Small workshops that assemble electronics, tend machines and do light welding need a six-axis industrial arm to take over repetitive handling. Their cells are narrow. The arm may be bolted to a floor, a wall or a ceiling, and people work and clean close by. Cables and hoses along the outside snag and burn, so none may run there. The air carries dust and some weld spatter. The arm works indoors, for whole shifts.

When power fails, the arm must hold its pose. It must also still know its position after a long shutdown. If the control fails and a main axis runs past its end at full speed, gears and links must survive.

The control cabinet is supplied separately. The maker is a small machine builder with milling, turning and assembly. Its suppliers cover castings, forgings, sheet metal, extrusions, moulded and printed plastics, heat treatment, grinding, painting and catalogue drive parts.

| Need | Target or limit |
|---|---|
| Payload | 2 kg rated; 5 kg at most on floor or ceiling, its centre up to 100 mm from the tool face; 2 kg on a wall |
| Reach, waist axis to tool face | at least 700 mm |
| Speed | waist, shoulder, elbow at least 180°/s; wrist axes at least 290°/s |
| Travel | waist ±140°, wrist bend ±105° |
| Mass | at most 40 kg |
| Base, sockets included | within 240 mm wide, 320 mm deep |
| Bed | four M10 bolts on a 180 mm square |
| Tool face | ISO 9409-1-31.5-4-M5 |
| Supply | 220 V through the cabinet |
| Services near the tool | eight 24 V lines of 0.5 A, one 4 mm air tube |
| Position memory without power | 12 months |
| Overrun of waist, shoulder or elbow with 5 kg | no damage to gears or links |
| Volume | 120 a year |

**Design reasoning**

**What the stretched arm asks**

The hardest steady case is the arm held out level with 5 kg, its centre 100 mm beyond the tool face. I number the axes J1 to J6 from the waist. I put the shoulder axis 115 mm ahead of the waist, the elbow 280 mm on, the wrist centre 340 mm further with a 50 mm offset, and the tool face 69 mm beyond that. The reach is 115 + 280 + √(409² + 50²) = 807 mm. Without the 115 mm it would be 692 mm, which misses the target. That step forward costs J2 nothing, but on a wall J1 has to carry it.

The load's lever at J2 is 280 + √(509² + 50²) = 791 mm, so it asks 5 × 9.81 × 0.791 = 39 N m. I estimate 46 N m more for the links, 85 in all. J3 sees 25 from the load and about 14 from the links. J4 and J5 see about 8.5 each, nearly all of it 49 N × 169 mm. J6 sees 4.9 if the load sits 100 mm to one side.

**One beam, hollow axes**

An upper arm that grips the elbow from both sides is stiffer. But a second beam of the same 58 mm depth, outside the elbow's cap, would make the arm about 264 mm wide instead of 228. It would also close the way into the elbow's drive. I keep one beam on one side, which leaves the forearm free to fold past it.

The price is twist: 100 N sideways at the tool face puts 100 × 0.409 = 41 N m about the beam. An open channel is poor at this. I therefore make the cover structural, screwed metal to metal on the rim. In the bay between the cable ribs, the closed box is some eighty times stiffer in torsion than the channel alone. My estimate of the castings' share of the movement is 0.33 mm at the tool face, still to be tested.

With no cable allowed outside, J1 to J4 must be hollow. A geared servo with a solid shaft is simpler, but it blocks the axis. I use hat-type strain-wave gears with crossed roller output bearings, frameless motors, hollow brakes and absolute encoders, stacked as cartridges that can be built on the bench. J1 and J2 share one cartridge. The gear's circular spline is fixed to the output, so a 100:1 set turns 101:1.

The rated joint torques, with the lower of gear and motor at 70% efficiency, are:

- J1 and J2: 87 N m, size 25 gear, 600 W. J2 needs 85.
- J3: 52 N m, size 20, 300 W. It needs 39.
- J4: 21 N m, size 17, 200 W, after 0.25 N m lost at the motor to seals and bearings. It needs 8.5.
- J5: 11 N m, size 17, 50 W. It needs 8.5.
- J6: 5.4 N m, size 14, 50 W. It needs 4.9.

The 50 mm elbow offset lets the harness pass over the J3 cartridge. That housing has a radius of 37 mm and the bundle one of about 6, which leaves some 7 mm where they cross.

**The narrow wrist**

A J5 motor on its own axis would add its 80 mm body outside the fork. I lay it across the forearm instead, 99 mm behind the axis, and drive a flat gear set through a 36:36 toothed belt. At 324°/s the motor turns 324 × 100 / 6 = 5,400 rpm, under its 6,000 limit but above its rated 3,000, so it runs that fast only in short moves. The J6 motor and brake fit inside the 56 mm wide wrist, and the J6 gear bolts to its front.

A crossed roller bearing alone locates the wrist sideways. The other cheek carries it on a hollow stub, through which the J6 leads enter. Six M4 screws join the J5 gear cup to the wrist: 6 × 5 kN × 0.15 × 9.75 mm = 44 N m by friction, against a 33 N m peak. Two dowels catch the cup if it slips. Their holes are reamed through hub and wrist together, so those two pieces stay a marked pair.

**When an axis runs past its end**

A rigid stop would send the blow into the gears. Each main stop therefore yields or slips. I estimate the blows at 119 J for J1, 60 for J2 and 30 for J3.

At J1 a urethane buffer meets a Ø16 post of S355, 31 mm above its seat. S355 bar over 16 mm thick yields at 345 MPa, so the post's full plastic moment is 345 × 16³ / 6 = 236 N m, and it starts to fold at about 7.6 kN. Post and buffer are then renewed.

At J2 a cast lug turns a steel ring under six screws of 5 kN each. With two friction faces at 0.15 and a 66 mm radius, it slips at 594 N m. 60 J then needs about 6° of its 12°.

At J3 a pin pushes a steel block under two 4 kN screws. It slips at 2.4 kN, and 30 J takes 12.5 mm of about 20. Ring and block are set back afterwards.

J5 has a plain pin in a groove. J4 and J6 have only software limits.

**Making 120 a year**

The pedestal, shoulder, upper arm, arm cover, elbow and forearm are hollow and branched. From solid, most of the metal would become chips, and 120 a year is few for die-casting tools. I sand-cast them in A356, with 1.2° draft and 2 mm of stock on the milled seats. The wrist is a block full of accurate bores, so it is milled from 6061. The J1 to J4 housings and the end caps are turned from 6061, and the shafts, J5 hub and tool flange from 42CrMo4. Flat covers are laser-cut 5052; the forearm's and wrist's shaped covers are sintered PA12. Gears, motors, brakes, encoders, bearings, seals and connectors are bought.

**Harness, assembly and service**

Loose fine-stranded cores lie round one 4 mm air tube. The tightest place is the J3 sleeve, with a 15 mm bore: the strands' summed d² is 93.5 against 225, a fill of 42%. Clamps leave at least 240 mm to twist in at J1. A strand 5.6 mm from the middle, turned 160°, stretches only about 0.2% there.

Connectors behind the arm cover split the harness into two halves. Motor and encoder plugs differ in size, so they cannot be swapped. Nine user lines and the air tube end on top of the forearm. An earth wire reaches every link up to the wrist.

The J1 cartridge goes into the pedestal, then the foot closes it from below. The shoulder, J2 cartridge and upper arm follow. Elbow, forearm and wrist are built aside and screwed on as one group. The harness is drawn through before its plugs are latched on, and the arm cover, hatch, end caps and shoulder lid close last. The back-up cells sit behind a front panel, and the J4 plugs behind a hatch. Notches for a 4 mm key set the zero of every axis except J5, which is set against its pin.

**Check against the brief**

- Payload, floor or ceiling: to be tested. J2 needs 85 of its 87 N m, and the link masses are estimates.
- Payload, wall: to be tested. With 2 kg, J1 needs about 85 of 87 N m.
- Reach: met, 807 mm.
- Speed: met, with J1 and J3 at 270°/s, J2 at 200, J4 and J5 at 324, and J6 at 520.
- Travel: met, ±160° at the waist and ±120° at the wrist bend.
- Mass: met, about 36 kg.
- Base: met, 210 mm wide and 277 deep over tongue and sockets.
- Bed and tool face: met, with four 11 mm holes on a 180 mm square, and four M5 on a 31.5 mm circle with pilots of 40 and 20 mm.
- Supply: met, 200 V motors on drives fed with 220 V.
- Services: met, nine 24 V lines of 0.5 A and the 4 mm air tube.
- Outside cables: met as far as the forearm; sockets sit only on the base and forearm. Missed beyond: the tool's lead and hose must cross the last 220 mm or so in the open. They need a way through the wrist, where the J6 shaft is now solid, or the buyer's leave for a shielded lead, which I don't have.
- Holding the pose: met by a spring-applied brake on every axis. J2's holds 2.4 × 101 = 242 N m against 85; J5's acts through the belt.
- Dust and spatter: to be tested. Lip seals, O-rings and gaskets close the joints and covers.
- Position memory: to be tested. Two 2.6 Ah cells at 0.36 mA give 14,400 h on paper; I expect about 18 months.
- Overrun: missed at both ends of J2. At the rear the ring slips from 92° back to about 98°, but even with the arm stretched the elbow meets the stop post from about 96°. Before release, the ring's rear lug must stop the arm at 66° back instead, so that even the full 12° of slip ends at 78°, short of the post and of the cabinet's plugs, which I take to stand 60 mm out from the sockets. That cuts J2's rear range from 90° to about 64°, for which the brief sets no target. At the front the ring stops the arm only at 132°, but with the forearm folded as drawn the tool flange is already in the foot at 98°. What keeps the folded arm off the foot without the control, and still lets it work close to the bed, has to be worked out. The model has neither change yet: it still shows the stops at 92° back and 132° forward, and the rear range of 90°. The other axes' ends are to be tested, since they rest on friction and on the post's yield.
- People close by: not shown. The model has neither guard nor contact sensing. A risk assessment must settle what trips the cabinet's guard switch, and how the arm is made safe for cleaning.
- Whole shifts: not shown. Motor heat and the life of gears and bearings have to be worked out for a typical cycle.
- Volume: the processes suit 120 a year; not costed.

Two weak spots remain in the travel. With J3 bent fully back past straight, the elbow can touch the base's sockets when J2 is about 90° back, right at the end of its range, and the plugs in them from about 82°. With the forearm folded as drawn, the tool flange strikes the foot when J2 is about 98° forward. The controller must forbid such poses and approach those limits slowly. If the control itself fails, that is no help: elbow and flange strike before the ring's stops act, so both belong to the same missed overrun.

design.py (build123d, millimetres) builds the pieces and their assembly, and ends with product, the parts list, where each made piece names the folder of its shop programs. Its other words: bodies: what moves as one, the first standing still; joins: how the copies of a body hold; joints: a tree, each at 0 in the pose drawn; couples: gears, screws, belts and cables; cables: drawn only; order: each copy with the way it comes from, and how far; show: about six seconds of the product at work; stands: false if it is held, hung or bolted down; mounted: what a wall, door or bench holds; yearly: how many are made in a year; spec: the ratings, loads, sizes and flows of such a product; drives: what moves each axis; tools: tool points with their payload; tolerances: datums, sizes and fits that matter, by piece. Part 1 of 5:

FILE: design.py
import functools
import math
from collections import defaultdict
from typing import NamedTuple

from build123d import *


# ---------------------------------------------------------------- axes and pose
J2_FORWARD, J2_HEIGHT = 115, 345
UPPER_ARM, ELBOW_OFFSET, FOREARM, FLANGE_REACH = 280, 50, 340, 69
WAIST_ANGLE, ARM_LEAN, FOREARM_RISE, WRIST_BEND = -36, 39, 1, 40
BED_TOP = 13  # the foot is bolted to the user's bed plate, which is left out; the bolts go this deep into it

# In each moving link's frame x points forward, y toward the upper arm's side and z up; in the base's x points right and y back.
BASE = Pos(0, 0, BED_TOP)
SHOULDER = BASE * Rot(0, 0, WAIST_ANGLE - 90)
ARM = SHOULDER * Pos(J2_FORWARD, 0, J2_HEIGHT) * Rot(0, -ARM_LEAN, 0)
ELBOW = ARM * Pos(0, 0, UPPER_ARM) * Rot(0, ARM_LEAN - FOREARM_RISE, 0)
FORK = ELBOW * Pos(0, 0, ELBOW_OFFSET)
WRIST = FORK * Pos(FOREARM, 0, 0) * Rot(0, WRIST_BEND, 0)

# ---------------------------------------------------------------- shop sizes
DRAFT, STOCK, PRINT = 1.2, 2, 20  # castings: degrees, machining stock, length of a core print
PLAY, TIGHT, SNUG = 0.04, 0.01, 0.005  # on the diameter: of a pilot or a glued seat, of a pressed bearing ring, and of a miniature bearing's journal
SLIDE, CLOSE = 0.02, 0.01  # on the diameter: the play of a bearing's outer ring and of a brake's or encoder's pilot, and of a pilot that centres the J5 gear
DOWEL_GRIP, RUBBER_GRIP, LOOSE = 0.02, 0.2, 0.15  # on the diameter: of a dowel, of a seal or grommet, and the play of a spigot that centres only a seal
PIN_PLAY = 0.1  # on the diameter: of a dowel in its second piece, where a pilot or further dowels must go in with it
GASKET_SHEET, GASKET, FOAM_SHEET, FOAM = 1, 0.8, 2, 1.45  # as cut, and as squeezed
CORD_GROOVE = 1.5, 0.78  # width and depth for a cord of 1, squeezed 22%
MARK = 4  # width of the zero marks: a key of this width drops into the notches on both sides of a joint only at its zero
PLATE_THICK, BOARD_THICK, LEAD_IN = 2, 1.6, 0.5
PITCH = {2: 0.4, 2.5: 0.45, 3: 0.5, 4: 0.7, 5: 0.8, 6: 1, 10: 1.5}
CLEAR = {2: 2.4, 2.5: 2.9, 3: 3.4, 4: 4.5, 5: 5.5, 6: 6.6, 10: 11}
CAP_HEAD = {2: (3.8, 1.5), 2.5: (4.5, 2), 3: (5.5, 2.5), 4: (7, 3), 5: (8.5, 4), 6: (10, 5), 10: (16, 8)}  # diameter, key
BUTTON_HEAD = {3: (5.7, 1.65, 2), 4: (7.6, 2.2, 2.5), 5: (9.5, 2.75, 3)}  # diameter, height, key
LOCK_WASHER, LUG_THICK, LUG_REACH, EARTH_SCREW, EARTH_SEAT = 0.5, 0.8, 7, 6, 9  # earth points; a bent lug's barrel stands its reach from the screw

# ---------------------------------------------------------------- foot and pedestal
FOOT_SIDE, FOOT_THICK, FOOT_CORNER, FOOT_BOLTS, DATUM = 210, 15, 5, 180, (104, 7, 7)  # the datum tongue's width, reach and height
COLUMN_R, COLLAR_R, COLLAR_Z, PEDESTAL_TOP, PEDESTAL_WALL, FOOT_BLEND = 86, 89, 191, 220, 8, 12
PEDESTAL_SCREW_R, J1_DECK = 79, 180
FOOT_DOWEL_SLOT = 8, 9  # length and depth: one dowel centres the pedestal in a hole of the foot, the other only clocks it in this slot
BOX_HALF, BOX_TOP, BOX_BACK, BOX_KNEE, SPINE_BACK, SPINE_KNEE = 78, 208, 148, 140, 104, 92
PANEL_Z, PANEL_HEIGHT, PANEL_ANGLE, PANEL_THICK = 148, 82, 41, 1.5
PANEL_SCREW_ANGLE, PANEL_SCREW_ROWS = 37, 68
SOCKET_Z, SOCKET_PLATE, SOCKET_WINDOW, SOCKET_SCREWS = 171, (134, 52), (112, 42), (124, 42)
SOCKETS, AIR_INLET, EARTH_STUD, SOCKET_D = [(-36, 0), (36, 0)], (8, 0), (-8, 0), 28
SOCKET_CLAMP = 6
STOP_POST_Y, STOP_POST, STOP_SHANK, STOP_SEAT, STOP_BOSS = 97, (16, 44), (20, 40), 204, 38  # diameter and length of the post above its seat, and in it
J1_FACE, BASE_CLAMP_Y, CLAMP_HEIGHT = 236, 35, 44
PANEL_WINDOW = (76, 54)
BOARD_Y, BOARD_Z, BOARD_SIZE, BOARD_SCREW_SPAN, BOARD_PLUG, CELL_ROWS = -56.5, 148, (68, 51), (56, 43), (0, -21.5), 18

# ---------------------------------------------------------------- shoulder
TABLE_R, TABLE_BOTTOM, NECK_R, NECK_BORE = 78, 221, 51, 44
DRUM_R, DRUM_NEAR, DRUM_FAR, DRUM_CAP, DRUM_WALL = 75, 63, -72, 21, 8
DRUM_MOUTH, DRUM_SCREW_R, RING_SCREW_R, RING_THICK = 116, 64, 66, 8
LID_Z, LID_SLOPE, LID_FRONT, NECK_CLAMP_Z = 362, 30, 60, 286
J2_FACE = 86
SHOULDER_EARTH, LUG_PLUG = -51, (111, 251)  # the earth screw on the J2 bulkhead, from the axis; a blanked thread in the J1 lug
# Hard stops give way before the castings and gears do. Their blows are those of the arm stretched out with 5 kg at full speed, rotors included.
# J1 brings 119 J. A buffer on the flank of a cast lug takes 15, and the soft post bends 12 at about 9 kN: 0.85 kN m on the joint, 245 N m through a gear
# that bears 369 in a crash, 100 MPa in the post's seat and 40 in the upper arm's walls. Post and buffer are renewed after such a blow.
J1_BUMPER, J1_BUMPER_R, BUMPER_Z, BUMPER_STUD, J1_LUG = (25, 14), 92, 235, 6, 14  # diameter and length; place; thickness of the lug
# J2 brings 51 J, and gravity 9 more. A cast lug drives the stop ring round under its six screws, each drawn to 5 kN: it slips at about 600 N m for 6 degrees,
# with 230 N m through the gear, and has room for 12 should the friction be only half. It is set back with the key in the zero marks.
J2_LUG, J2_LUG_SPAN, RING_SLIP = 44, (78.5, 86.5), 12  # the lug's width and radii, and the ring's travel each way
RING_SEAT, RING_WASHER_SEAT = 4, 10.6  # the ring's thickness under the washers, and the width of their seats
J2_RANGE, OVERRUN = (-90, 130), 2  # from upright, forward is positive

# ---------------------------------------------------------------- upper arm and its cover
HUB_R, KNUCKLE_R, BEAM_HALF, ARM_WALL = 74.5, 62, 40, 7
HUB_INNER, BEAM_INNER, ARM_PARTING, ARM_DECK, ARM_RIM = 72, 77, 83.5, 96, 109
DISC_FACE, COVER_FACE, COVER_WALL = 123, 135, 4
COVER_SCREW_X, COVER_SCREW_ROWS, DISC_SCREW_R = 32.5, 5, 57
# The cover is screwed metal to metal on the arm, which closes the channel into a box: 100 N sideways move the flange 0.33. A cord in the rim seals it.
# Its dowels are pressed into the arm; they set the cover, and catch it should it slip under a blow
COVER_DOWEL_ZONE = 0.04  # the holes' position in either piece; the play in the cover takes up both zones and the pin's m6
COVER_DOWEL, BEAM_DOWEL_FROM_AXIS, KNUCKLE_DOWEL_R, KNUCKLE_DOWEL_ANGLES, SEAL_INSET = (5, 12), 62, 54.5, (-20, 55, 125, 200), 2.5
J3_FACE, J3_PIN_R, ARM_EARTHS = 88, 53.5, [(4, 118), (4, 176)]
J2_MARK, J3_MARK = -30, 45  # angles of the zero marks, up from the front of the upright arm
JUNCTION_SEAT, JUNCTION_Z, JUNCTION_HALF, JUNCTION_TOP, JUNCTION_SPOTS = 86.5, 134, 26.5, 130.3, [(0, 144), (0, 156)]
JUNCTIONS = {"motor": ((16, 116.5), (16, 20, 8)), "encoder": ((-16, 116.5), (13, 17, 8)), "user": ((-14, 98), (15, 8, 8))}  # each connector's place, and its plug
JUNCTION_SOCKET, LOWER_BUNDLE, UPPER_BUNDLE = (7, 4), 15.5, 12.5  # a socket's length behind and ahead of its collar's seat; the harness in its braid, below and above the connectors
GUARD_D, GUARD_Y, GUARD_BEND, RIB_FROM_AXIS, STRAP_SCREWS, STRAP_THICK = 24, 116.5, 20, 85, 40, 1

# ---------------------------------------------------------------- elbow
ELBOW_HALF, ELBOW_NEAR, ELBOW_FAR, ELBOW_CAP, ELBOW_WALL = 51, 76, -52, 19, 6
ELBOW_FAR_R, ELBOW_MOUTH, ELBOW_SCREW_R = 56, 88, 49.5
SEAM, NOSE_HALF, ELBOW_TOP = 160, 44, 92
ELBOW_BACK = [(-53, 75), (-66, 50)]
J4_FACE = 163.5
HUB_PAD, HUB_PLUG, HUB_BLEND = (65.5, -16), (61, -7), 10  # the flat on the hub's front: its lower corner, and the blanked thread in it
ELBOW_CLAMP, ELBOW_EARTH, J3_GROOVE = (8, 61.5), (40, 40, 66), (9, 10.5)  # the stop groove's width and depth
# J3 brings 30 J. Its pin drives a slotted steel block along the groove's floor, under two screws drawn to 4 kN: the block slips at about 2.4 kN for 13 of its 20,
# and loads only the screws' threads, not the groove's walls. It is pushed back to the end of its slot afterwards.
J3_BLOCK, J3_BLOCK_ARC, J3_BLOCK_SLOT, J3_BLOCK_SCREWS = (8.6, 8, 4.4), 44, 8, (29, 39)  # width, height and the slot's width; in degrees from its nose: its tail, the slot's start and the screws
HATCH_TOP, HATCH_FRONT, HATCH_BOTTOM, HATCH_SLANT, HATCH_LAND = 78, 100, 24, 58, 7  # over the J4 plugs; its slanted edge keeps this far from the J3 axis
HATCH_SCREWS = [(20, 72.5), (58, 74.5), (95.5, 73.5), (95.5, 28.5), (60, 28), (39, 48)]

# ---------------------------------------------------------------- forearm and wrist
FORK_HALF, FORK_GAP, CROTCH, CROTCH_HALF, CHEEK_R, FORK_WALL = 40, 29, 270, 41, 36, 7
SIDE_DEPTH, SIDE_WALL, SIDE_FACET, SIDE_BLEND = 14, 2, (6, 10), 7
SIDE_SCREWS = [(193, 36.5), (193, -36.5), (280, 32), (280, -32)]
TIP_SCREW_R = 28  # the side covers' front screw, from the J5 axis
TOP_SEAT, TOP_MIDDLE, TOP_SIZE, TOP_SCREWS, TOP_THICK = 39.4, 217, (102, 67), (89, 56), 1.5
USER_SOCKET, AIR_OUTLET = (193, -11), (189, 11)
J5_CENTRES, J5_PLATE_Y, J5_PLATE, J5_PLATE_SCREWS, J5_BELT_Y = 99, 34, (58, 60, 3), (20, 51), 48
FORK_CLAMP_X, FORK_EARTH, CHEEK_CLIP, LOOP_Y, LOOP_Z = 179.5, (192, 31, -19), (292, 15), 48.8, 23.5
CHEEK_BORE, CHEEK_FLANGE, CHEEK_FLANGE_THICK, CHEEK_SCREW_R, J5_PIN_R = 48, 66, 5, 29, 21
J5_HUB_FLOOR, J5_POCKET, J5_BEARING, J5_CUP, J5_LEDGE, J5_RING, J5_LID = 19.5, 20.6, 22, 28.5, 33.5, 36, 41
J5_RING_D, J5_CUP_D, J5_BOSS_D, J5_CASE_D, J5_CUP_CIRCLE, J5_RING_CIRCLE, J5_SCREWS = 60, 43, 27.2, 64, 19.5, 54, 8  # a flat size 17 set
J5_CUP_SCREW, J5_DOWEL = (4, 18), (4, 16)  # six screws hold 44 N m by friction; should the cup slip, two dowels catch it, and bear the 33 N m peak with 135 MPa in shear
# The J5 dowel holes are reamed through hub and wrist while these are screwed together. The two are then parted, washed, and kept as a marked pair
WRIST_HALF, WRIST_FRONT, WRIST_BACK, WRIST_ARC, WRIST_TOP = 28, 36, -52, 65, 35
WRIST_SCREWS = [(x, y) for x in (19, -44) for y in (-11, 11)]
END_SCREW_SPAN, END_SCREW_SEAT, END_STOP, WRIST_EARTH = 44, -57, 6, (3.5, 7, 22)  # the wrist cover's rear screws, and the spigots on which they stop
J6_FACE, J6_CORNERS = 58, 46
J6_STATOR, J6_STACK, J6_TURNS, J6_SHIELD = -18, 13, 3.5, -35
TOOL_D, TOOL_SCREW_D, TOOL_RIM = 57, 48, 6


class Gear(NamedTuple):
    """A hollow hat-type strain-wave unit with its crossed roller bearing; z = 0 is the output face."""
    size: int
    outer: float
    outer_circle: float
    ring: float
    ring_circle: float
    ring_thick: float
    cup: float
    length: float
    screw: float
    count: int
    bolts: tuple  # lengths of the screws through the outer ring and through the output
    deck: float  # of the link that it drives
    flange: float  # diameter of the sleeve flange on that deck


class Shaft(NamedTuple):
    """A hollow input shaft with its bearings, seals and cable sleeve."""
    bore: float
    seat: float
    journal: float
    bearing: float
    seal: float
    sleeve: float
    clip: float  # DIN 471: the circlip's thickness, and its groove's diameter
    groove: float


class Drive(NamedTuple):
    """A joint's cartridge: gear, shaft, housing and frameless motor, stacked behind the output face."""
    gear: Gear
    shaft: Shaft
    housing: float
    stator: float
    rotor: float
    stack: float
    screw: float
    screws: int

    front = property(lambda d: -d.gear.length)
    seat = property(lambda d: d.front - HOUSING_FLANGE)
    end = property(lambda d: d.seat - d.stack - 2 * (TURNS + TURNS_GAP) - 2)
    back = property(lambda d: d.end - SHIELD)
    tail = property(lambda d: d.back - BRAKE - 8)
    circle = property(lambda d: (d.housing + d.stator) / 2)
    pilot = property(lambda d: d.circle - 10)  # of the brake, on both its faces
    bolt = property(lambda d: 20 + 5 * d.screw)  # through encoder carrier, brake and end shield


HOUSING_FLANGE, SHIELD, BRAKE, BEARING_WIDTH, SEAL_WIDTH, FLANGE_THICK, PILOT = 8, 8, 15, 7, 4, 3, 3
KEY, KEY_DEPTH, CAM_BACK, CAM_FRONT = (8, 3, 3), 1.5, -11.5, -1.5
SHIM = 0.3  # behind each input shaft's rear bearing, whose outer ring slides; picked from 0.1 to 0.5 for an end play of 0.03
TURNS, TURNS_GAP, TURNS_INSET, STACK_SHOULDER = 5, 1.5, 2.5, 1  # end windings: height, air all round them, and how far they lie under the stack's outside
TRACK_RELIEF, LEAD_SLOT, SLEEVE_HEAD = 0.1, 6, 1.2
EARTH_LEAD, LUG_TURN = 2.1, -24  # how far the earth lead lies outside the phases, and the way from it to its screw
GUIDE_THICK, GUIDE_PLAY, CARRIER, SPIGOT, ENCODER_DEPTH = 2, 0.5, 7, 1.5, 10.6
SIZE_25 = Gear(25, 110, 102, 85, 76, 10, 63, 34, 4, 12, (40, 30), 10, 85)
SIZE_20 = Gear(20, 90, 84, 70, 62, 8, 51, 29, 3, 12, (35, 25), 8, 73)
SIZE_17 = Gear(17, 80, 74, 60, 53, 7, 43, 27, 3, 8, (35, 25), 8, 61)
LARGE = Shaft(27, 32, 35, 47, 42, 25, 1.5, 30.3)
SMALL = Shaft(19, 24, 25, 37, 32, 17, 1.2, 22.9)
J1 = J2 = Drive(SIZE_25, LARGE, 92, 76, 47, 32, 4, 6)
J3 = Drive(SIZE_20, SMALL, 74, 60, 37, 26, 3, 4)
J4 = Drive(SIZE_17, SMALL, 66, 50, 33, 22, 3, 4)


# ---------------------------------------------------------------- features
def facing(way, at=(0, 0, 0)):
    """The plane through a point that looks along an axis; its x is the link's x, or the link's y where it looks along x."""
    normal = Vector(*[(way[1] == a) * (1 if way[0] == "+" else -1) for a in "XYZ"])
    return Plane(at, (0, 1, 0) if way[1] == "X" else (1, 0, 0), normal)


def polar(r, angle):
    return r * math.cos(math.radians(angle)), r * math.sin(math.radians(angle))


def circle_of(d, count, start=0):
    return [polar(d / 2, start + 360 * k / count) for k in range(count)]


def corners(w, h, x=0, y=0):
    return [(x + i * w / 2, y + j * h / 2) for i, j in ((1, 1), (-1, 1), (-1, -1), (1, -1))]


def mirrored(half):
    return [*half, *[(-p[0], *p[1:]) for p in half[::-1]]]


def outline(points, plane=Plane.XY):
    """A face through corners (u, v), (u, v, chamfer) or (u, v, -radius)."""
    ends = []
    for before, (u, v, *size), after in zip(points[-1:] + points[:-1], points, points[1:] + points[:1]):
        here = Vector(u, v)
        a, b = (Vector(*before[:2]) - here).normalized(), (Vector(*after[:2]) - here).normalized()
        half = math.radians(a.get_angle(b)) / 2
        if not size or size[0] > 0:
            ends.append([here + a * size[0], here + b * size[0]] if size else [here])
        else:
            leg, rise = -size[0] / math.tan(half), -size[0] * (1 / math.sin(half) - 1)
            ends.append([here + a * leg, here + (a + b).normalized() * rise, here + b * leg])
    edges = []
    for corner, following in zip(ends, ends[1:] + ends[:1]):
        if len(corner) > 1:
            edges.append(Edge.make_line(*corner) if len(corner) == 2 else Edge.make_three_point_arc(*corner))
        edges.append(Edge.make_line(corner[-1], following[0]))
    face = Face(Wire(edges))
    return plane.location * (face if face.normal_at().Z > 0 else -face)


def oblong(w, h, r, x=0, y=0):
    return outline([(*p, -r) for p in corners(w, h, x, y)])


def disc(d, x=0, y=0):
    return Pos(x, y) * Face(Wire.make_circle(d / 2))


def spin(points, plane=Plane.XY, mode=Mode.ADD):
    """Revolves a half section of (radius, height) about the plane's normal."""
    revolve(plane.location * outline(points, Plane.XZ), Axis(plane.origin, plane.z_dir), mode=mode)


def band(bore, outside, z0, z1):
    return [(bore / 2, z0), (outside / 2, z0), (outside / 2, z1), (bore / 2, z1)]


def push(sketch, plane, amount, taper=0, mode=Mode.ADD):
    """Extrudes a flat outline from a plane, along its normal."""
    with BuildPart(mode=Mode.PRIVATE) as prism:
        extrude(sketch, amount, taper=taper)
    add(plane.location * prism.part, mode=mode)


def drafted(points, plane, half, edge=0):
    """A block that stands to both sides of a parting plane, with draft and rounded edges."""
    with BuildPart() as block:
        extrude(outline(points), half, taper=DRAFT)
        if edge:
            fillet(block.faces().sort_by(Axis.Z)[-1].edges(), edge)
        mirror(about=Plane.XY)
    return plane.location * block.part


class Holes(NamedTuple):
    """Holes into a face: "drill", "tap" or "ream"; sink is a counterbore (diameter, depth) or a countersink (diameter,)."""
    name: str
    face: Plane
    spots: list
    kind: str
    d: float
    depth: float
    through: bool = False
    sink: tuple = ()

    core = property(lambda h: round(h.d, 1) - {"drill": 0, "tap": PITCH.get(h.d), "ream": 0.2}[h.kind])
    drilled = property(lambda h: h.depth + {"drill": 0, "tap": 3 * PITCH.get(h.d, 0), "ream": 1}[h.kind] * (not h.through))

    def places(self, lift=0):
        return [self.face.location * Pos(x, y, lift) for x, y in self.spots]

    def cut(self):
        mouth, proud = self.d / 2, 1
        side = [(mouth, proud)]
        if len(self.sink) == 2:
            side = [(self.sink[0] / 2, proud), (self.sink[0] / 2, -self.sink[1]), (mouth, -self.sink[1])]
        elif self.sink:
            side = [(self.sink[0] / 2, proud), (self.sink[0] / 2, 0), (mouth, mouth - self.sink[0] / 2)]
        side.append((mouth, -self.depth))
        if self.drilled > self.depth:
            side += [(self.core / 2, -self.depth), (self.core / 2, -self.drilled)]
        point = 0 if self.through else self.core / 2 * math.tan(math.radians(20))
        tool = Solid.revolve(outline([(0, proud), *side, (0, -self.drilled - point)], Plane.XZ), 360, Axis.Z)
        add([place * tool for place in self.places()], mode=Mode.SUBTRACT)


class Recess(NamedTuple):
    """Metal milled away over a floor, up to a height; fit marks a seat that is bored to H7, and lead the height of its lead-in chamfer."""
    name: str
    floor: Plane
    shape: Face
    height: float
    fit: bool = False
    lead: float = 0

    def cut(self):
        push(self.shape, self.floor, self.height, mode=Mode.SUBTRACT)
        if self.lead:
            r = self.shape.edge().radius
            spin([(r - 1, self.lead - LEAD_IN - 1), (r + LEAD_IN, self.lead), (r - 1, self.lead)], self.floor, Mode.SUBTRACT)


class FaceGroove(NamedTuple):
    """A ring milled into a face, about the face's origin."""
    name: str
    face: Plane
    middle: float  # diameter
    width: float
    depth: float

    def cut(self):
        spin(band(self.middle - self.width, self.middle + self.width, -self.depth, 0.5), self.face, Mode.SUBTRACT)


def o_ring_seat(face, bore):
    return FaceGroove("O-ring groove", face, bore + 1, *CORD_GROOVE)


def clearance(name, face, spots, screw, depth, sink=()):
    return Holes(name, face, spots, "drill", CLEAR[screw], depth, True, sink)


def earth_screw(face, screw=4, spots=((0, 0),)):
    """The thread of an earth point, in a seat that is left bare"""
    return Holes("earth screw", face, list(spots), "tap", screw, EARTH_SCREW - LOCK_WASHER - LUG_THICK + 1.6 * PITCH[screw])


def earth_boss(face):
    """Out of a core: the boss that lifts an earth point off a cast wall"""
    spin([(0, -7), (EARTH_SEAT / 2 + 0.4, -7), (EARTH_SEAT / 2 - 0.4, STOCK), (0, STOCK)], face, Mode.SUBTRACT)


def earth_seat(face):
    return Recess("earth seat", face, disc(EARTH_SEAT), STOCK + 1)


def notch(r0, r1, angle):
    return Rot(0, 0, angle) * oblong(r1 - r0, MARK, MARK / 2 - 0.1, (r0 + r1) / 2)


def zero_mark(name, face, r0, r1, angle, depth=3):
    return Recess(name + " zero mark", face.offset(-depth), notch(r0, r1, angle), depth)


def machine(features):
    for feature in features.values():
        feature.cut()


def named(*features):
    return {feature.name: feature for feature in features}


def outer_spots(gear):
    return circle_of(gear.outer_circle, gear.count, 180 / gear.count)


def ring_spots(gear):
    return circle_of(gear.ring_circle, gear.count, 180 / gear.count)


def cartridge_seat(drive, face, bulkhead, rim, recess):
    """What a casting needs to carry a cartridge whose output face lies on the plane given."""
    seat, gear = face.offset(drive.seat), drive.gear
    thread = gear.bolts[0] + gear.ring_thick + 1 + drive.seat + 1.6 * PITCH[gear.screw]
    return [Recess("gear recess", seat, disc(recess), rim + STOCK),
            Recess("cartridge bore", seat.offset(-bulkhead - 1), disc(drive.housing), bulkhead + 1, True, bulkhead + 1),
            Holes("gear screws", seat, outer_spots(gear), "tap", gear.screw, thread)]


def output_seat(drive, face, tag=""):
    """What a link needs to sit on a gear's output: pilot, centre bore and screw holes, all cut from the gear's side."""
    gear, toward = drive.gear, Plane(face.origin, face.x_dir, -face.z_dir)
    return [Recess(tag + "pilot", toward, disc(gear.ring + PLAY), PILOT + STOCK, True, PILOT),
            Recess(tag + "centre bore", toward.offset(-gear.deck - STOCK - 1), disc(drive.shaft.seal + 8), gear.deck + STOCK + 1, True),
            clearance(tag + "output screws", toward, ring_spots(gear), gear.screw, gear.deck + STOCK)]


# ---------------------------------------------------------------- foot and pedestal
J1_PLANE = facing("+Z", (0, 0, J1_FACE))
SOCKET_FACE = facing("+Y", (0, BOX_BACK, SOCKET_Z))
PEDESTAL_SCREWS = [polar(PEDESTAL_SCREW_R, 22.5 + 45 * k) for k in (0, 3, 4, 5, 6, 7)] + [(-60, 88), (60, 88)]
PEDESTAL_DOWELS = circle_of(2 * PEDESTAL_SCREW_R, 2)
STOP_BOSS_FOOT = STOP_SEAT - STOP_SHANK[1] - 5


def underside(spots):
    return [(x, -y, *rest) for x, y, *rest in spots]


def panel_planes(lift=0):
    return [Plane((*polar(COLUMN_R + lift, side * PANEL_SCREW_ANGLE - 90), PANEL_Z), (0, 0, 1), (*polar(1, side * PANEL_SCREW_ANGLE - 90), 0)) for side in (-1, 1)]


def foot_features():
    below, top = facing("-Z"), facing("+Z", (0, 0, FOOT_THICK))
    return named(
        Recess("datum step", facing("+Z", (0, -FOOT_SIDE / 2 - 15, DATUM[2])), oblong(DATUM[0] + 50, 30, 11), FOOT_THICK - DATUM[2]),
        clearance("bed bolts", below, corners(FOOT_BOLTS, FOOT_BOLTS), 10, FOOT_THICK),
        clearance("pedestal screws", below, underside(PEDESTAL_SCREWS), 6, FOOT_THICK, (11, 7)),
        clearance("clamp screw", below, underside([(0, BASE_CLAMP_Y)]), 4, FOOT_THICK, (8, 5)),
        Holes("dowel", top, PEDESTAL_DOWELS[:1], "ream", 6 + SLIDE, FOOT_THICK, True),
        Recess("dowel slot", top.offset(-FOOT_DOWEL_SLOT[1]), oblong(FOOT_DOWEL_SLOT[0], 6 + SLIDE, 3, *PEDESTAL_DOWELS[1]), FOOT_DOWEL_SLOT[1]))


def foot_outline():
    side, (wide, reach, _) = FOOT_SIDE / 2, DATUM
    half = [(wide / 2, -side - reach, -2), (wide / 2, -side, -4.5), (side, -side, -FOOT_CORNER), (side, side, -FOOT_CORNER)]
    return outline(mirrored(half))


def make_foot():
    with BuildPart() as foot:
        extrude(foot_outline(), FOOT_THICK)
        machine(foot_features())
    return foot.part


@functools.cache
def pedestal_skin():
    low, high = FOOT_THICK - STOCK - 1.5, PEDESTAL_TOP + STOCK + 1.5
    with BuildPart() as skin:
        spin([(0, low), (COLUMN_R + FOOT_BLEND, low), (COLUMN_R + FOOT_BLEND, FOOT_THICK + 1.5), (COLUMN_R, FOOT_THICK + 3, -FOOT_BLEND), (COLUMN_R, COLLAR_Z - 1),
              (COLLAR_R, COLLAR_Z, -1.5), (COLLAR_R, high), (0, high)])
        raised_band = [(COLUMN_R - 2, COLLAR_Z + 1), (COLLAR_R + 2.5, COLLAR_Z + 3, -1.5), (COLLAR_R + 2.5, high), (COLUMN_R - 2, high)]
        revolve(Rot(0, 0, -152) * outline(raised_band, Plane.XZ), Axis.Z, 65)
        add(drafted([(0, low - 12), (SPINE_BACK, low - 12), (SPINE_BACK + 2, SPINE_KNEE, -30), (BOX_BACK + STOCK + 1, BOX_KNEE, -12),
                     (BOX_BACK + STOCK + 1, BOX_TOP, -10), (0, BOX_TOP)], Plane.YZ, BOX_HALF, 7))
        add(drafted([(-200, low), (200, low), (200, high), (-200, high)], Plane.YZ, 100), mode=Mode.INTERSECT)
    return skin.part


@functools.cache
def pedestal_core():
    inner, low, high = COLUMN_R - PEDESTAL_WALL, FOOT_THICK - PRINT, PEDESTAL_TOP + PRINT
    ledge, seat, bore = FOOT_THICK + 16, J1_FACE + J1.seat + STOCK, J1.housing / 2 - STOCK
    back, top = BOX_BACK - PEDESTAL_WALL + 1, BOX_TOP - PEDESTAL_WALL
    with BuildPart() as core:
        add(drafted([(5, ledge), (SPINE_BACK - 8, ledge), (SPINE_BACK - 6, SPINE_KNEE + 3, -30), (back, BOX_KNEE + 3, -10), (back, top, -6), (5, top)],
                    Plane.YZ, BOX_HALF - PEDESTAL_WALL, 4))
        spin(band(0, 2 * COLLAR_R - 4, J1_DECK, high), mode=Mode.SUBTRACT)
        spin(band(0, STOP_BOSS, STOP_BOSS_FOOT, high), Plane((0, STOP_POST_Y, 0)), Mode.SUBTRACT)
        spin([(0, low), (inner - 8, low), (inner - 8, ledge - 4), (inner, ledge + 4), (inner, J1_DECK, -5), (bore, J1_DECK), (bore, seat),
              (inner - 2, seat, -4), (inner - 2, high), (0, high)])
        add(drafted([(5, low - 5), (SPINE_BACK - 8.5, low - 5), (SPINE_BACK - 8.5, ledge + 8), (5, ledge + 8)], Plane.YZ, 42, 6))
        for y0, y1, z, (wide, tall) in ((-COLUMN_R - PRINT, -50, PANEL_Z, PANEL_WINDOW), (back - 14, BOX_BACK + PRINT, SOCKET_Z, [v - 2 * STOCK for v in SOCKET_WINDOW])):
            add(drafted([(y0, z - tall / 2), (y1, z - tall / 2), (y1, z + tall / 2), (y0, z + tall / 2)], Plane.YZ, wide / 2, 5))
        add(drafted([(-200, low + 1), (200, low + 1), (200, high - 1), (-200, high - 1)], Plane.YZ, 100), mode=Mode.INTERSECT)
    return core.part


def pedestal_features():
    below, top, post = facing("-Z", (0, 0, FOOT_THICK)), facing("+Z", (0, 0, PEDESTAL_TOP)), facing("+Z", (0, STOP_POST_Y, STOP_SEAT))
    return named(
        Recess("bottom face", below, oblong(236, 250, 75), STOCK + 2),
        Holes("foot screws", below, underside(PEDESTAL_SCREWS), "tap", 6, 12),
        Holes("dowels", below, PEDESTAL_DOWELS, "ream", 6 - DOWEL_GRIP, 9),
        Recess("top face", top, disc(238), STOCK + 2),
        zero_mark("J1", top, 72, COLLAR_R + 5, 180, 2),
        *cartridge_seat(J1, J1_PLANE, J1_FACE + J1.seat - J1_DECK, 1, J1.gear.outer + 4),
        Recess("post room", post, disc(STOP_SHANK[0] + 4), PEDESTAL_TOP - STOP_SEAT),
        Recess("post seat", post.offset(-STOP_SHANK[1]), disc(STOP_SHANK[0]), STOP_SHANK[1], True, STOP_SHANK[1]),
        Holes("post screw", facing("+Y", (0, STOP_POST_Y + STOP_BOSS / 2, SOCKET_Z + 5)), [(0, 0)], "tap", 5, (STOP_BOSS - STOP_SHANK[0]) / 2 + 0.5, True),
        Holes("fixture threads", J1_PLANE.offset(J1.seat + STOCK), circle_of(132, 4, 45), "tap", 6, J1_FACE + J1.seat + STOCK - J1_DECK, True),
        Recess("socket face", SOCKET_FACE, oblong(200, 110, 15), STOCK + 2),
        Recess("socket window", SOCKET_FACE.offset(-PEDESTAL_WALL - STOCK), oblong(*SOCKET_WINDOW, 6.5), PEDESTAL_WALL + STOCK),
        Holes("socket plate screws", SOCKET_FACE, corners(*SOCKET_SCREWS), "tap", 4, 9, True),
        *[Holes(f"panel screws {k + 1}", plane, [(-PANEL_SCREW_ROWS / 2, 0), (PANEL_SCREW_ROWS / 2, 0)], "tap", 4, 11) for k, plane in enumerate(panel_planes())])


def make_pedestal():
    with BuildPart() as pedestal:
        add(pedestal_skin())
        add(pedestal_core(), mode=Mode.SUBTRACT)
        machine(pedestal_features())
    return pedestal.part


# ---------------------------------------------------------------- shoulder
J2_AXIS = facing("+Y", (J2_FORWARD, 0, J2_HEIGHT))
J2_PLANE = J2_AXIS.offset(J2_FACE)
LID_FACE = Plane((0, 0, LID_Z), z_dir=(-math.sin(math.radians(LID_SLOPE)), 0, math.cos(math.radians(LID_SLOPE))),
                 x_dir=(math.cos(math.radians(LID_SLOPE)), 0, math.sin(math.radians(LID_SLOPE))))
J1_BUMPER_FACES = [facing(way, (J1_BUMPER_R, side * J1_LUG / 2, BUMPER_Z)) for way, side in (("+Y", 1), ("-Y", -1))]
NECK_CLAMP_FACE = facing("-Y", (0, -NECK_R, NECK_CLAMP_Z))
SHOULDER_EARTH_FACE = facing("-Y", (J2_FORWARD + SHOULDER_EARTH, J2_FACE + J2.seat - 16, J2_HEIGHT))
RING_ANGLES = range(0, 360, 60)
RING_SCREWS = [polar(RING_SCREW_R, angle) for angle in RING_ANGLES]


def lid_height(x, lift=0):
    return LID_Z + x * math.tan(math.radians(LID_SLOPE)) + lift / math.cos(math.radians(LID_SLOPE))


def drum_radius(y):
    return DRUM_R - abs(y) * math.tan(math.radians(DRAFT))


@functools.cache
def shoulder_skin():
    low, near, far = TABLE_BOTTOM - STOCK - 1, DRUM_NEAR + STOCK, DRUM_FAR - STOCK
    with BuildPart() as skin:
        spin([(0, low), (TABLE_R, low), (TABLE_R, 238, -8), (67, 259, -8), (60, 263.5), (59.5, 266.5, -1.2), (NECK_R + 1, 272, -14), (NECK_R, 420), (0, 420)])
        add(drafted([(0, 250), (60, 250), (J2_FORWARD + 18, J2_HEIGHT - DRUM_R + 4), (J2_FORWARD + 18, 420), (0, 420)], Plane.XZ, NECK_R - 0.5, 6))
        add(drafted([(-100, low), (200, low), (200, J2_HEIGHT), (J2_FORWARD - 25, lid_height(J2_FORWARD - 25, STOCK + 1)), (-100, lid_height(-100, STOCK + 1))],
                    Plane.XZ, 90), mode=Mode.INTERSECT)
        spin([(0, far), (drum_radius(far), far), (DRUM_R, 0), (drum_radius(near), near), (0, near)], J2_AXIS)
        tip = J1_BUMPER_R + J1_BUMPER[0] / 2 + 0.5
        add(drafted([(60, TABLE_BOTTOM + 1), (tip, TABLE_BOTTOM + 1, -10), (119, 247, -10), (124, 274), (60, 254)], Plane.XZ, J1_LUG / 2 + STOCK))
    return skin.part


@functools.cache
def shoulder_core():
    inner, seat, bore, mouth = DRUM_R - DRUM_WALL, J2_FACE + J2.seat, J2.housing / 2 - STOCK, DRUM_MOUTH / 2 - STOCK
    deck, low = J1_FACE + J1.gear.deck + STOCK, TABLE_BOTTOM - PRINT
    centre = J1.shaft.seal / 2 + 4 - STOCK
    with BuildPart() as core:
        add(drafted([(5, 262), (58, 262), (J2_FORWARD, J2_HEIGHT - inner + 2), (J2_FORWARD, J2_HEIGHT), (J2_FORWARD - 35, lid_height(J2_FORWARD - 35, -DRUM_WALL)),
                     (5, lid_height(5, -DRUM_WALL))], Plane.XZ, NECK_BORE - 1, 5))
        spin(band(0, 2 * inner + 2, seat - 14, near := DRUM_NEAR + PRINT), J2_AXIS, Mode.SUBTRACT)
        spin([(0, DRUM_FAR - PRINT), (mouth - 1, DRUM_FAR - PRINT), (mouth, DRUM_FAR + 12), (inner - 1, DRUM_FAR + 20), (inner, 0), (inner - 0.5, seat - 14, -5),
              (bore, seat - 14), (bore, seat + STOCK), (mouth, seat + STOCK), (mouth - 1, near), (0, near)], J2_AXIS)
        spin([(0, low), (TABLE_R - 8, low), (TABLE_R - 8, J1_FACE + 3, -4), (60, J1_FACE + 3, -4), (59, J1_FACE - PILOT - STOCK),
              (centre, J1_FACE - PILOT - STOCK), (centre, deck), (NECK_BORE, deck),
              (NECK_BORE, 430), (0, 430)])
        add(drafted([(-100, low + 1), (250, low + 1), (250, 440), (60, 440), (60, lid_height(60, PRINT)), (-100, lid_height(-100, PRINT))], Plane.XZ, 120), mode=Mode.INTERSECT)
        earth_boss(SHOULDER_EARTH_FACE)
    return core.part


def shoulder_features():
    below, near, far = facing("-Z", (0, 0, TABLE_BOTTOM)), J2_AXIS.offset(DRUM_NEAR), facing("-Y", (J2_FORWARD, DRUM_FAR, J2_HEIGHT))
    return named(
        Recess("skirt face", below, disc(2 * TABLE_R + 24), STOCK + 2),
        zero_mark("J1", below, TABLE_R - 12, TABLE_R + 4, 90),
        Recess("gear relief", below.offset(TABLE_BOTTOM - J1_FACE + PILOT), disc(J1.gear.outer + 6), STOCK + 1),
        *output_seat(J1, J1_PLANE),
        Recess("deck", J1_PLANE.offset(J1.gear.deck), disc(J1.gear.flange + 1), STOCK + 1),
        Recess("drum face", near, disc(2 * DRUM_R + 12), STOCK + 1),
        *cartridge_seat(J2, J2_PLANE, 14, DRUM_NEAR - J2_FACE - J2.seat, DRUM_MOUTH),
        Holes("ring screws", near, RING_SCREWS, "tap", 5, 12.3),
        zero_mark("J2", near, drum_radius(DRUM_NEAR) - 4, DRUM_R + 4, -J2_MARK),
        earth_seat(SHOULDER_EARTH_FACE), earth_screw(SHOULDER_EARTH_FACE),
        Recess("cap face", far, disc(2 * DRUM_R + 12), STOCK + 1),
        Recess("cap bore", far.offset(-8), disc(DRUM_MOUTH), 8, lead=8),
        Holes("cap screws", far, circle_of(2 * DRUM_SCREW_R, 6), "tap", 4, 9),
        Recess("lid face", LID_FACE, oblong(LID_FRONT + 81, 130, 10, (LID_FRONT - 75) / 2), STOCK + 5),
        Holes("lid screws", LID_FACE, lid_spots(), "tap", 3, 9.5),
        *[Recess(f"bumper seat {k + 1}", face, oblong(30, 40, 6.5, 2, 6 - 12 * k), STOCK + 1) for k, face in enumerate(J1_BUMPER_FACES)],
        Holes("bumper studs", J1_BUMPER_FACES[0], [(0, 0)], "tap", 6, J1_LUG, True),
        Holes("lug plug", facing("+Y", (LUG_PLUG[0], J1_LUG / 2 + STOCK, LUG_PLUG[1])), [(0, 0)], "tap", 5, J1_LUG + 2 * STOCK, True),
        Recess("clamp seat", NECK_CLAMP_FACE, disc(10), 2),
        clearance("clamp screw", NECK_CLAMP_FACE, [(0, 0)], 4, NECK_R - NECK_BORE + 0.5))


def lid_spots():
    stretch = 1 / math.cos(math.radians(LID_SLOPE))
    return [(x * stretch, y) for x, y in (polar(NECK_R - 3.5, angle) for angle in (125, 235))] + [(LID_FRONT - 8, 36), (LID_FRONT - 8, -36)]


def make_shoulder():
    with BuildPart() as shoulder:
        add(shoulder_skin())
        add(shoulder_core(), mode=Mode.SUBTRACT)
        machine(shoulder_features())
    return shoulder.part


# ---------------------------------------------------------------- upper arm and its cover
def arm_plane(y, z=0, way="+Y"):
    """A plane across the joint axes; on "+Y" the arm runs toward -v, on "-Y" toward +v."""
    return facing(way, (0, y, z))


COVER_SCREWS = [(side * COVER_SCREW_X, UPPER_ARM * k / (COVER_SCREW_ROWS - 1)) for k in range(COVER_SCREW_ROWS) for side in (-1, 1)]
BEAM_SCREWS, POST_SCREWS = COVER_SCREWS[2:-2], COVER_SCREWS[:2] + COVER_SCREWS[-2:]
DISC_ANGLES = [150 + 30 * k for k in range(9)]
DISC_SCREWS = [polar(DISC_SCREW_R, angle) for angle in DISC_ANGLES]
COVER_DISCS = ((0, HUB_R - 0.5, 10), (UPPER_ARM, KNUCKLE_R - 0.5, 13))  # place, radius and crown
RIBS = (RIB_FROM_AXIS, UPPER_ARM - RIB_FROM_AXIS)
RIB_TOP = GUARD_Y - GUARD_D / 2
BEAM_DOWELS = corners(2 * COVER_SCREW_X, UPPER_ARM - 2 * BEAM_DOWEL_FROM_AXIS, 0, UPPER_ARM / 2)
COVER_DOWELS = BEAM_DOWELS + [(x, UPPER_ARM + v) for x, v in (polar(KNUCKLE_DOWEL_R, angle) for angle in KNUCKLE_DOWEL_ANGLES)]
JUNCTION_MIDDLE, JUNCTION_PAD = (ARM_EARTHS[0][1] + ARM_EARTHS[1][1]) / 2, ARM_EARTHS[1][1] - ARM_EARTHS[0][1] + 12


def arm_outline(inset=0):
    """Both hubs and the beam between them, with the arm along +v."""
    with BuildSketch() as sketch:
        Circle(HUB_R - inset)
        with Locations((0, UPPER_ARM)):
            Circle(KNUCKLE_R - inset)
        Rectangle(2 * (BEAM_HALF - inset), UPPER_ARM, align=(Align.CENTER, Align.MIN))
        fillet(sketch.vertices().filter_by(lambda v: abs(abs(v.X) - BEAM_HALF + inset) < 0.01), 6 + inset)
    return sketch.face()


@functools.cache
def upper_arm_casting():
    top, floor, deck = ARM_RIM + STOCK, BEAM_INNER + ARM_WALL, ARM_DECK + STOCK
    rim, j2_floor, j3_floor = arm_plane(top, way="-Y"), J2_FACE - PILOT - STOCK, J3_FACE - PILOT - STOCK
    with BuildPart() as arm:
        push(arm_outline(), arm_plane(ARM_PARTING, way="-Y"), ARM_PARTING - BEAM_INNER, DRAFT)
        fillet(arm.faces().sort_by(Axis.Y)[0].edges(), 4)
        push(Rot(0, 0, 180) * arm_outline(), arm_plane(ARM_PARTING), top - ARM_PARTING, DRAFT)
        spin([(0, HUB_INNER - STOCK), (HUB_R - 0.45, HUB_INNER - STOCK), (HUB_R - 0.15, ARM_PARTING - 1), (0, ARM_PARTING - 1)], arm_plane(0))
        spin([(0, BEAM_INNER - STOCK), (KNUCKLE_R - 0.4, BEAM_INNER - STOCK), (KNUCKLE_R - 0.15, ARM_PARTING - 1), (0, ARM_PARTING - 1)], arm_plane(0, UPPER_ARM))
        push(arm_outline(ARM_WALL), rim, top - deck, 2, Mode.SUBTRACT)
        bay = oblong(2 * (BEAM_HALF - ARM_WALL) - 2, RIBS[1] - RIBS[0] - 14, 5, 0, UPPER_ARM / 2)
        push(bay, arm_plane(deck, way="-Y"), deck - floor, 2, Mode.SUBTRACT)
        for v in RIBS:
            push(oblong(2 * BEAM_HALF - 8, 11, 2, 0, -v), arm_plane(deck - 1), RIB_TOP + STOCK - deck + 1, 2)
        push(oblong(22, JUNCTION_PAD, 5, 0, -JUNCTION_MIDDLE), arm_plane(floor - 1), JUNCTION_SEAT + STOCK - floor + 1, 2)
        lug = pierced(oblong(J2_LUG + 2 * STOCK + 1, 20, 2, 0, J2_LUG_SPAN[1] - 10), (2 * J2_LUG_SPAN[0], [(0, 0)]))
        push(lug, arm_plane(BEAM_INNER + 1, way="-Y"), BEAM_INNER + 1 - DRUM_NEAR, 2)
        for angle in DISC_ANGLES:
            push(Rot(0, 0, -angle) * oblong(21, 13, 5, DISC_SCREW_R + 4), arm_plane(deck - 1), top - deck + 1, 2)
        for angle in KNUCKLE_DOWEL_ANGLES:
            push(Rot(0, 0, -angle) * oblong(11, 12, 4, KNUCKLE_DOWEL_R - 0.5), arm_plane(deck - 1, UPPER_ARM), top - deck + 1, 2)
        for x, v in BEAM_SCREWS + BEAM_DOWELS:
            push(oblong(11, 12, 4, x, -v), arm_plane(floor - 1), top - floor + 1, 2)
        spin([(0, HUB_INNER - STOCK - 1), (HUB_R - 8, HUB_INNER - STOCK - 1), (HUB_R - 9, j2_floor + STOCK, -3), (55, j2_floor + STOCK), (53, j2_floor), (0, j2_floor)], arm_plane(0), Mode.SUBTRACT)
        spin([(0, BEAM_INNER - 3), (45, BEAM_INNER - 3), (44, j3_floor, -2), (0, j3_floor)], arm_plane(0, UPPER_ARM), Mode.SUBTRACT)
        for drive, v in ((J2, 0), (J3, UPPER_ARM)):
            r = drive.shaft.seal / 2 + 4 - STOCK
            spin([(0, HUB_INNER), (r, HUB_INNER), (r - 1, ARM_PARTING), (r, top), (0, top)], arm_plane(0, v), Mode.SUBTRACT)
    return arm.part


def upper_arm_features():
    rim, knuckle = arm_plane(ARM_RIM), arm_plane(BEAM_INNER, UPPER_ARM, "-Y")
    return named(
        Recess("rim", rim, oblong(190, 460, 20, 0, -UPPER_ARM / 2), STOCK + 1),
        Recess("J2 deck", arm_plane(ARM_DECK), disc(J2.gear.flange + 2), STOCK + 1),
        Recess("J3 deck", arm_plane(ARM_DECK, UPPER_ARM), disc(J3.gear.flange + 2), STOCK + 1),
        *[Recess(f"rib {k + 1}", arm_plane(RIB_TOP, v), oblong(54, 20, 4.5), STOCK + 1) for k, v in enumerate(RIBS)],
        Holes("strap screws", arm_plane(RIB_TOP), [(side * STRAP_SCREWS / 2, -v) for v in RIBS for side in (-1, 1)], "tap", 3, 7),
        Recess("junction seat", arm_plane(JUNCTION_SEAT, JUNCTION_MIDDLE), oblong(28, JUNCTION_PAD + 6, 4.5), STOCK + 1),
        Holes("junction screws", arm_plane(JUNCTION_SEAT), underside(JUNCTION_SPOTS), "tap", 3, 6),
        Holes("disc screws", rim, underside(DISC_SCREWS), "tap", 4, 8.5),
        Holes("cover screws", rim, underside(BEAM_SCREWS), "tap", 3, 8.5),
        Holes("J2 post screws", arm_plane(ARM_DECK), underside(POST_SCREWS[:2]), "tap", 3, 6.8),  # blind, as they lie over the gear's O-ring
        Holes("J3 post screws", arm_plane(ARM_DECK), underside(POST_SCREWS[2:]), "tap", 3, 15, True),
        earth_screw(arm_plane(JUNCTION_SEAT), spots=underside(ARM_EARTHS)),
        Holes("cover dowels", rim, underside(COVER_DOWELS), "ream", COVER_DOWEL[0] - DOWEL_GRIP, COVER_DOWEL[1] / 2 + 0.5),
        Recess("seal groove", rim.offset(-CORD_GROOVE[1]), Rot(0, 0, 180) * pierced(*[arm_outline(SEAL_INSET + side * CORD_GROOVE[0] / 2) for side in (-1, 1)]), CORD_GROOVE[1]),
        Recess("hub face", arm_plane(HUB_INNER, way="-Y"), disc(2 * HUB_R + 4), STOCK + 1),
        zero_mark("J2", arm_plane(HUB_INNER, way="-Y"), HUB_R - 5, HUB_R + 4, J2_MARK, 4),
        Recess("J2 relief", arm_plane(J2_FACE - PILOT, way="-Y"), disc(112), STOCK + 1),
        *output_seat(J2, arm_plane(J2_FACE), "J2 "),
        Recess("knuckle face", knuckle, disc(2 * KNUCKLE_R + 8), STOCK + 1),
        zero_mark("J3", knuckle, KNUCKLE_R - 5, KNUCKLE_R + 4, J3_MARK),
        Recess("J3 relief", arm_plane(J3_FACE - PILOT, UPPER_ARM, "-Y"), disc(J3.gear.outer + 3), J3_FACE - PILOT - BEAM_INNER),
        *output_seat(J3, arm_plane(J3_FACE, UPPER_ARM), "J3 "),
        Holes("stop pin", knuckle, [(0, -J3_PIN_R)], "ream", 8 - DOWEL_GRIP, 17),
        *[Recess(f"stop face {k + 1}", arm_plane(BEAM_INNER - 0.5, J2_LUG_SPAN[1] - 5, "-Y"), oblong(8, 19, 3.1, side * (J2_LUG / 2 + 4)), BEAM_INNER - DRUM_NEAR) for k, side in enumerate((1, -1))])

def make_upper_arm():
    with BuildPart() as arm:
        add(upper_arm_casting())
        machine(upper_arm_features())
    return arm.part


@functools.cache
def arm_cover_skin():
    low = ARM_RIM - STOCK
    strip = Pos(0, -UPPER_ARM / 2) * oblong(2 * BEAM_HALF, UPPER_ARM + 2 * BEAM_HALF + 10, BEAM_HALF - 0.5)
    with BuildPart() as cover:
        push(strip, arm_plane(low), COVER_FACE - low, DRAFT)
        fillet(cover.faces().sort_by(Axis.Y)[-1].edges(), 2.5)
        for v, r, crown in COVER_DISCS:
            spin([(0, low), (r, low), (r - 0.4, DISC_FACE, -crown), (0, DISC_FACE)], arm_plane(0, v))
    return cover.part


@functools.cache
def arm_cover_core():
    low = ARM_RIM - STOCK
    channel = oblong(2 * (BEAM_HALF - COVER_WALL) - 1, UPPER_ARM + 2 * BEAM_HALF, BEAM_HALF - COVER_WALL - 1)
    with BuildPart() as core:
        push(channel, arm_plane(low, UPPER_ARM / 2), COVER_FACE - COVER_WALL - low, 2)
        fillet(core.faces().sort_by(Axis.Y)[-1].edges(), 2)
        for v, r, crown in COVER_DISCS:
            spin([(0, low - PRINT), (r - 7, low - PRINT), (r - 6, low), (r - 6.4, DISC_FACE - 5, 5 - crown), (0, DISC_FACE - 5)], arm_plane(0, v))
        for angle in DISC_ANGLES:
            push(Rot(0, 0, -angle) * oblong(21, 12, 5, DISC_SCREW_R + 4), arm_plane(low), DISC_FACE - low, mode=Mode.SUBTRACT)
        for angle in KNUCKLE_DOWEL_ANGLES:
            push(Rot(0, 0, -angle) * oblong(14, 10, 4, KNUCKLE_DOWEL_R + 2), arm_plane(low, UPPER_ARM), DISC_FACE - low, mode=Mode.SUBTRACT)
        for x, v in COVER_SCREWS + BEAM_DOWELS:
            spin([(0, low), (4.5, low), (5.3, COVER_FACE), (0, COVER_FACE)], facing("+Y", (x, 0, v)), Mode.SUBTRACT)
        push(channel, arm_plane(low, UPPER_ARM / 2, "-Y"), PRINT, 2)
    return core.part


def arm_cover_features():
    rim = arm_plane(ARM_RIM, way="-Y")
    return named(
        Recess("rim", rim, oblong(190, 460, 20, 0, UPPER_ARM / 2), STOCK + 1),
        Holes("dowels", rim, COVER_DOWELS, "ream", COVER_DOWEL[0] + PIN_PLAY, COVER_DOWEL[1] / 2 + 0.5),
        clearance("cover screws", arm_plane(COVER_FACE), underside(COVER_SCREWS), 3, COVER_FACE - ARM_RIM, (6.2, 3.5)),
        clearance("disc screws", arm_plane(DISC_FACE), underside(DISC_SCREWS), 4, DISC_FACE - ARM_RIM, (8, 5)))


def make_arm_cover():
    with BuildPart() as cover:
        add(arm_cover_skin())
        add(arm_cover_core(), mode=Mode.SUBTRACT)
        machine(arm_cover_features())
    return cover.part


# ---------------------------------------------------------------- elbow
J3_PLANE = facing("+Y", (0, J3_FACE, 0))
J4_AXIS = facing("+X", (0, 0, ELBOW_OFFSET))
J3_RANGE = (-180, 20)
J3_PIN_ANGLE = 90 - ARM_LEAN + FOREARM_RISE
J3_PIN_LEAD = OVERRUN + math.degrees(4 / J3_PIN_R)
J3_NOSES = ((J3_PIN_ANGLE - J3_RANGE[1] - J3_PIN_LEAD, -1), (J3_PIN_ANGLE - J3_RANGE[0] + J3_PIN_LEAD, 1))  # where each stop block begins, and the way it slips
J3_STOP_FLOOR = facing("+Y", (0, ELBOW_NEAR - J3_GROOVE[1], 0))


def arc_slot(r, width, start, end):
    with BuildSketch() as sketch:
        SlotArc(Edge.make_three_point_arc(*[polar(r, angle) for angle in (start, (start + end) / 2, end)]), width)
    return sketch.face()


def stop_block_outline():
    with BuildSketch() as sketch:
        Circle(J3_PIN_R + J3_BLOCK[0] / 2)
        Circle(J3_PIN_R - J3_BLOCK[0] / 2, mode=Mode.SUBTRACT)
        add(outline([(0, 0), polar(2 * J3_PIN_R, -J3_BLOCK_ARC / 2), polar(2 * J3_PIN_R, J3_BLOCK_ARC / 2)]), mode=Mode.INTERSECT)
        fillet(sketch.vertices(), 1)
    return sketch.face()


def stop_block_slot():
    slot = arc_slot(J3_PIN_R, J3_BLOCK[2], J3_BLOCK_SLOT - J3_BLOCK_ARC / 2, J3_BLOCK_SCREWS[1] - J3_BLOCK_ARC / 2)
    return Recess("slot", facing("+Z", (0, 0, -0.5)), slot, J3_BLOCK[1] + 0.5)


def make_stop_block():
    """About the J3 axis; turned over, it serves the other limit."""
    with BuildPart() as block:
        extrude(stop_block_outline(), J3_BLOCK[1])
        stop_block_slot().cut()
    return block.part


def hatch_outline(inset=0, r=6):
    top, front, bottom, slant = HATCH_TOP - inset, HATCH_FRONT - inset, HATCH_BOTTOM + inset, (HATCH_SLANT + inset) * math.sqrt(2)
    return outline([(front, bottom, -r), (front, top, -r), (slant - top, top, -r), (slant - bottom, bottom, -r)])


@functools.cache
def elbow_skin():
    front, near, far = SEAM + STOCK + 1, ELBOW_NEAR + STOCK, ELBOW_FAR - STOCK
    low, high = ELBOW_OFFSET - NOSE_HALF - 0.5, ELBOW_OFFSET + NOSE_HALF + 0.5
    with BuildPart() as skin:
        add(drafted([(front + 30, low), (front + 30, high), (0, ELBOW_TOP, -60), (*ELBOW_BACK[0], -15), (*ELBOW_BACK[1], -24), (-52, low, -16)], Plane.XZ, ELBOW_HALF, 13))
        add(drafted([(-100, -100), (front, -100), (front, 120), (-100, 120)], Plane.XZ, 60), mode=Mode.INTERSECT)
        spin([(0, far), (ELBOW_FAR_R, far), (KNUCKLE_R + 1, 0), (KNUCKLE_R - 0.7, near), (0, near)], facing("+Y"))
        pad = [(30, 52), (HUB_PAD[0], 18, -30), (*HUB_PAD, -2), (30, HUB_PAD[1])]
        push(outline(underside(pad)), facing("+Y"), near, DRAFT)  # it runs on down to the parting
        with BuildPart():  # the hub blends into the flat of the side
            root, side = KNUCKLE_R - 0.3, ELBOW_HALF - 0.15
            spin([(root - 6, side - 6), (root + 14, side - 6), (root + 14, side), (root, side, -HUB_BLEND), (root, side + 12), (root - 6, side + 12)], facing("+Y"))
            push(outline(underside([(90, low + 8), (-46, low + 8), (ELBOW_BACK[1][0] + 10, ELBOW_BACK[1][1]), (-40, ELBOW_TOP - 10), (90, ELBOW_TOP - 10)])),
                 facing("+Y", (0, side - 7, 0)), 20, 35, Mode.INTERSECT)
    return skin.part


@functools.cache
def elbow_core():
    seat3, seat4, inner = J3_FACE + J3.seat, J4_FACE + J4.seat, KNUCKLE_R - ELBOW_WALL
    low, high = ELBOW_OFFSET - NOSE_HALF + ELBOW_WALL, ELBOW_TOP - ELBOW_WALL
    bore3, bore4, mouth = J3.housing / 2 - STOCK, J4.housing / 2 - STOCK, ELBOW_MOUTH / 2 - STOCK
    (x0, z0), (x1, z1) = ELBOW_BACK
    with BuildPart() as core:
        add(drafted([(seat4 - 12, low), (seat4 - 12, high + 1.5), (1, high, -54), (x0 + 4.5, z0 - 5, -14), (x1 + 6.5, z1 - 1, -18), (-45, low, -10)], Plane.XZ, ELBOW_HALF - ELBOW_WALL, 7))
        spin(band(0, 2 * inner + 2, seat3 - 12, near := ELBOW_NEAR + PRINT), facing("+Y"), Mode.SUBTRACT)
        spin([(0, ELBOW_FAR - PRINT), (mouth - 1, ELBOW_FAR - PRINT), (mouth, ELBOW_FAR + 9), (ELBOW_FAR_R - 5, ELBOW_FAR + 15), (inner + 0.5, 0), (inner - 0.5, seat3 - 12, -4),
              (bore3, seat3 - 12), (bore3, seat3 + STOCK), (44.5, seat3 + STOCK), (43.5, near), (0, near)], facing("+Y"))
        spin([(0, seat4 - 14), (bore4, seat4 - 14), (bore4, seat4 + STOCK), (38.5, seat4 + STOCK), (38.5, SEAM + PRINT), (0, SEAM + PRINT + 3)], J4_AXIS)
        earth_boss(facing("-Y", ELBOW_EARTH))
    return core.part
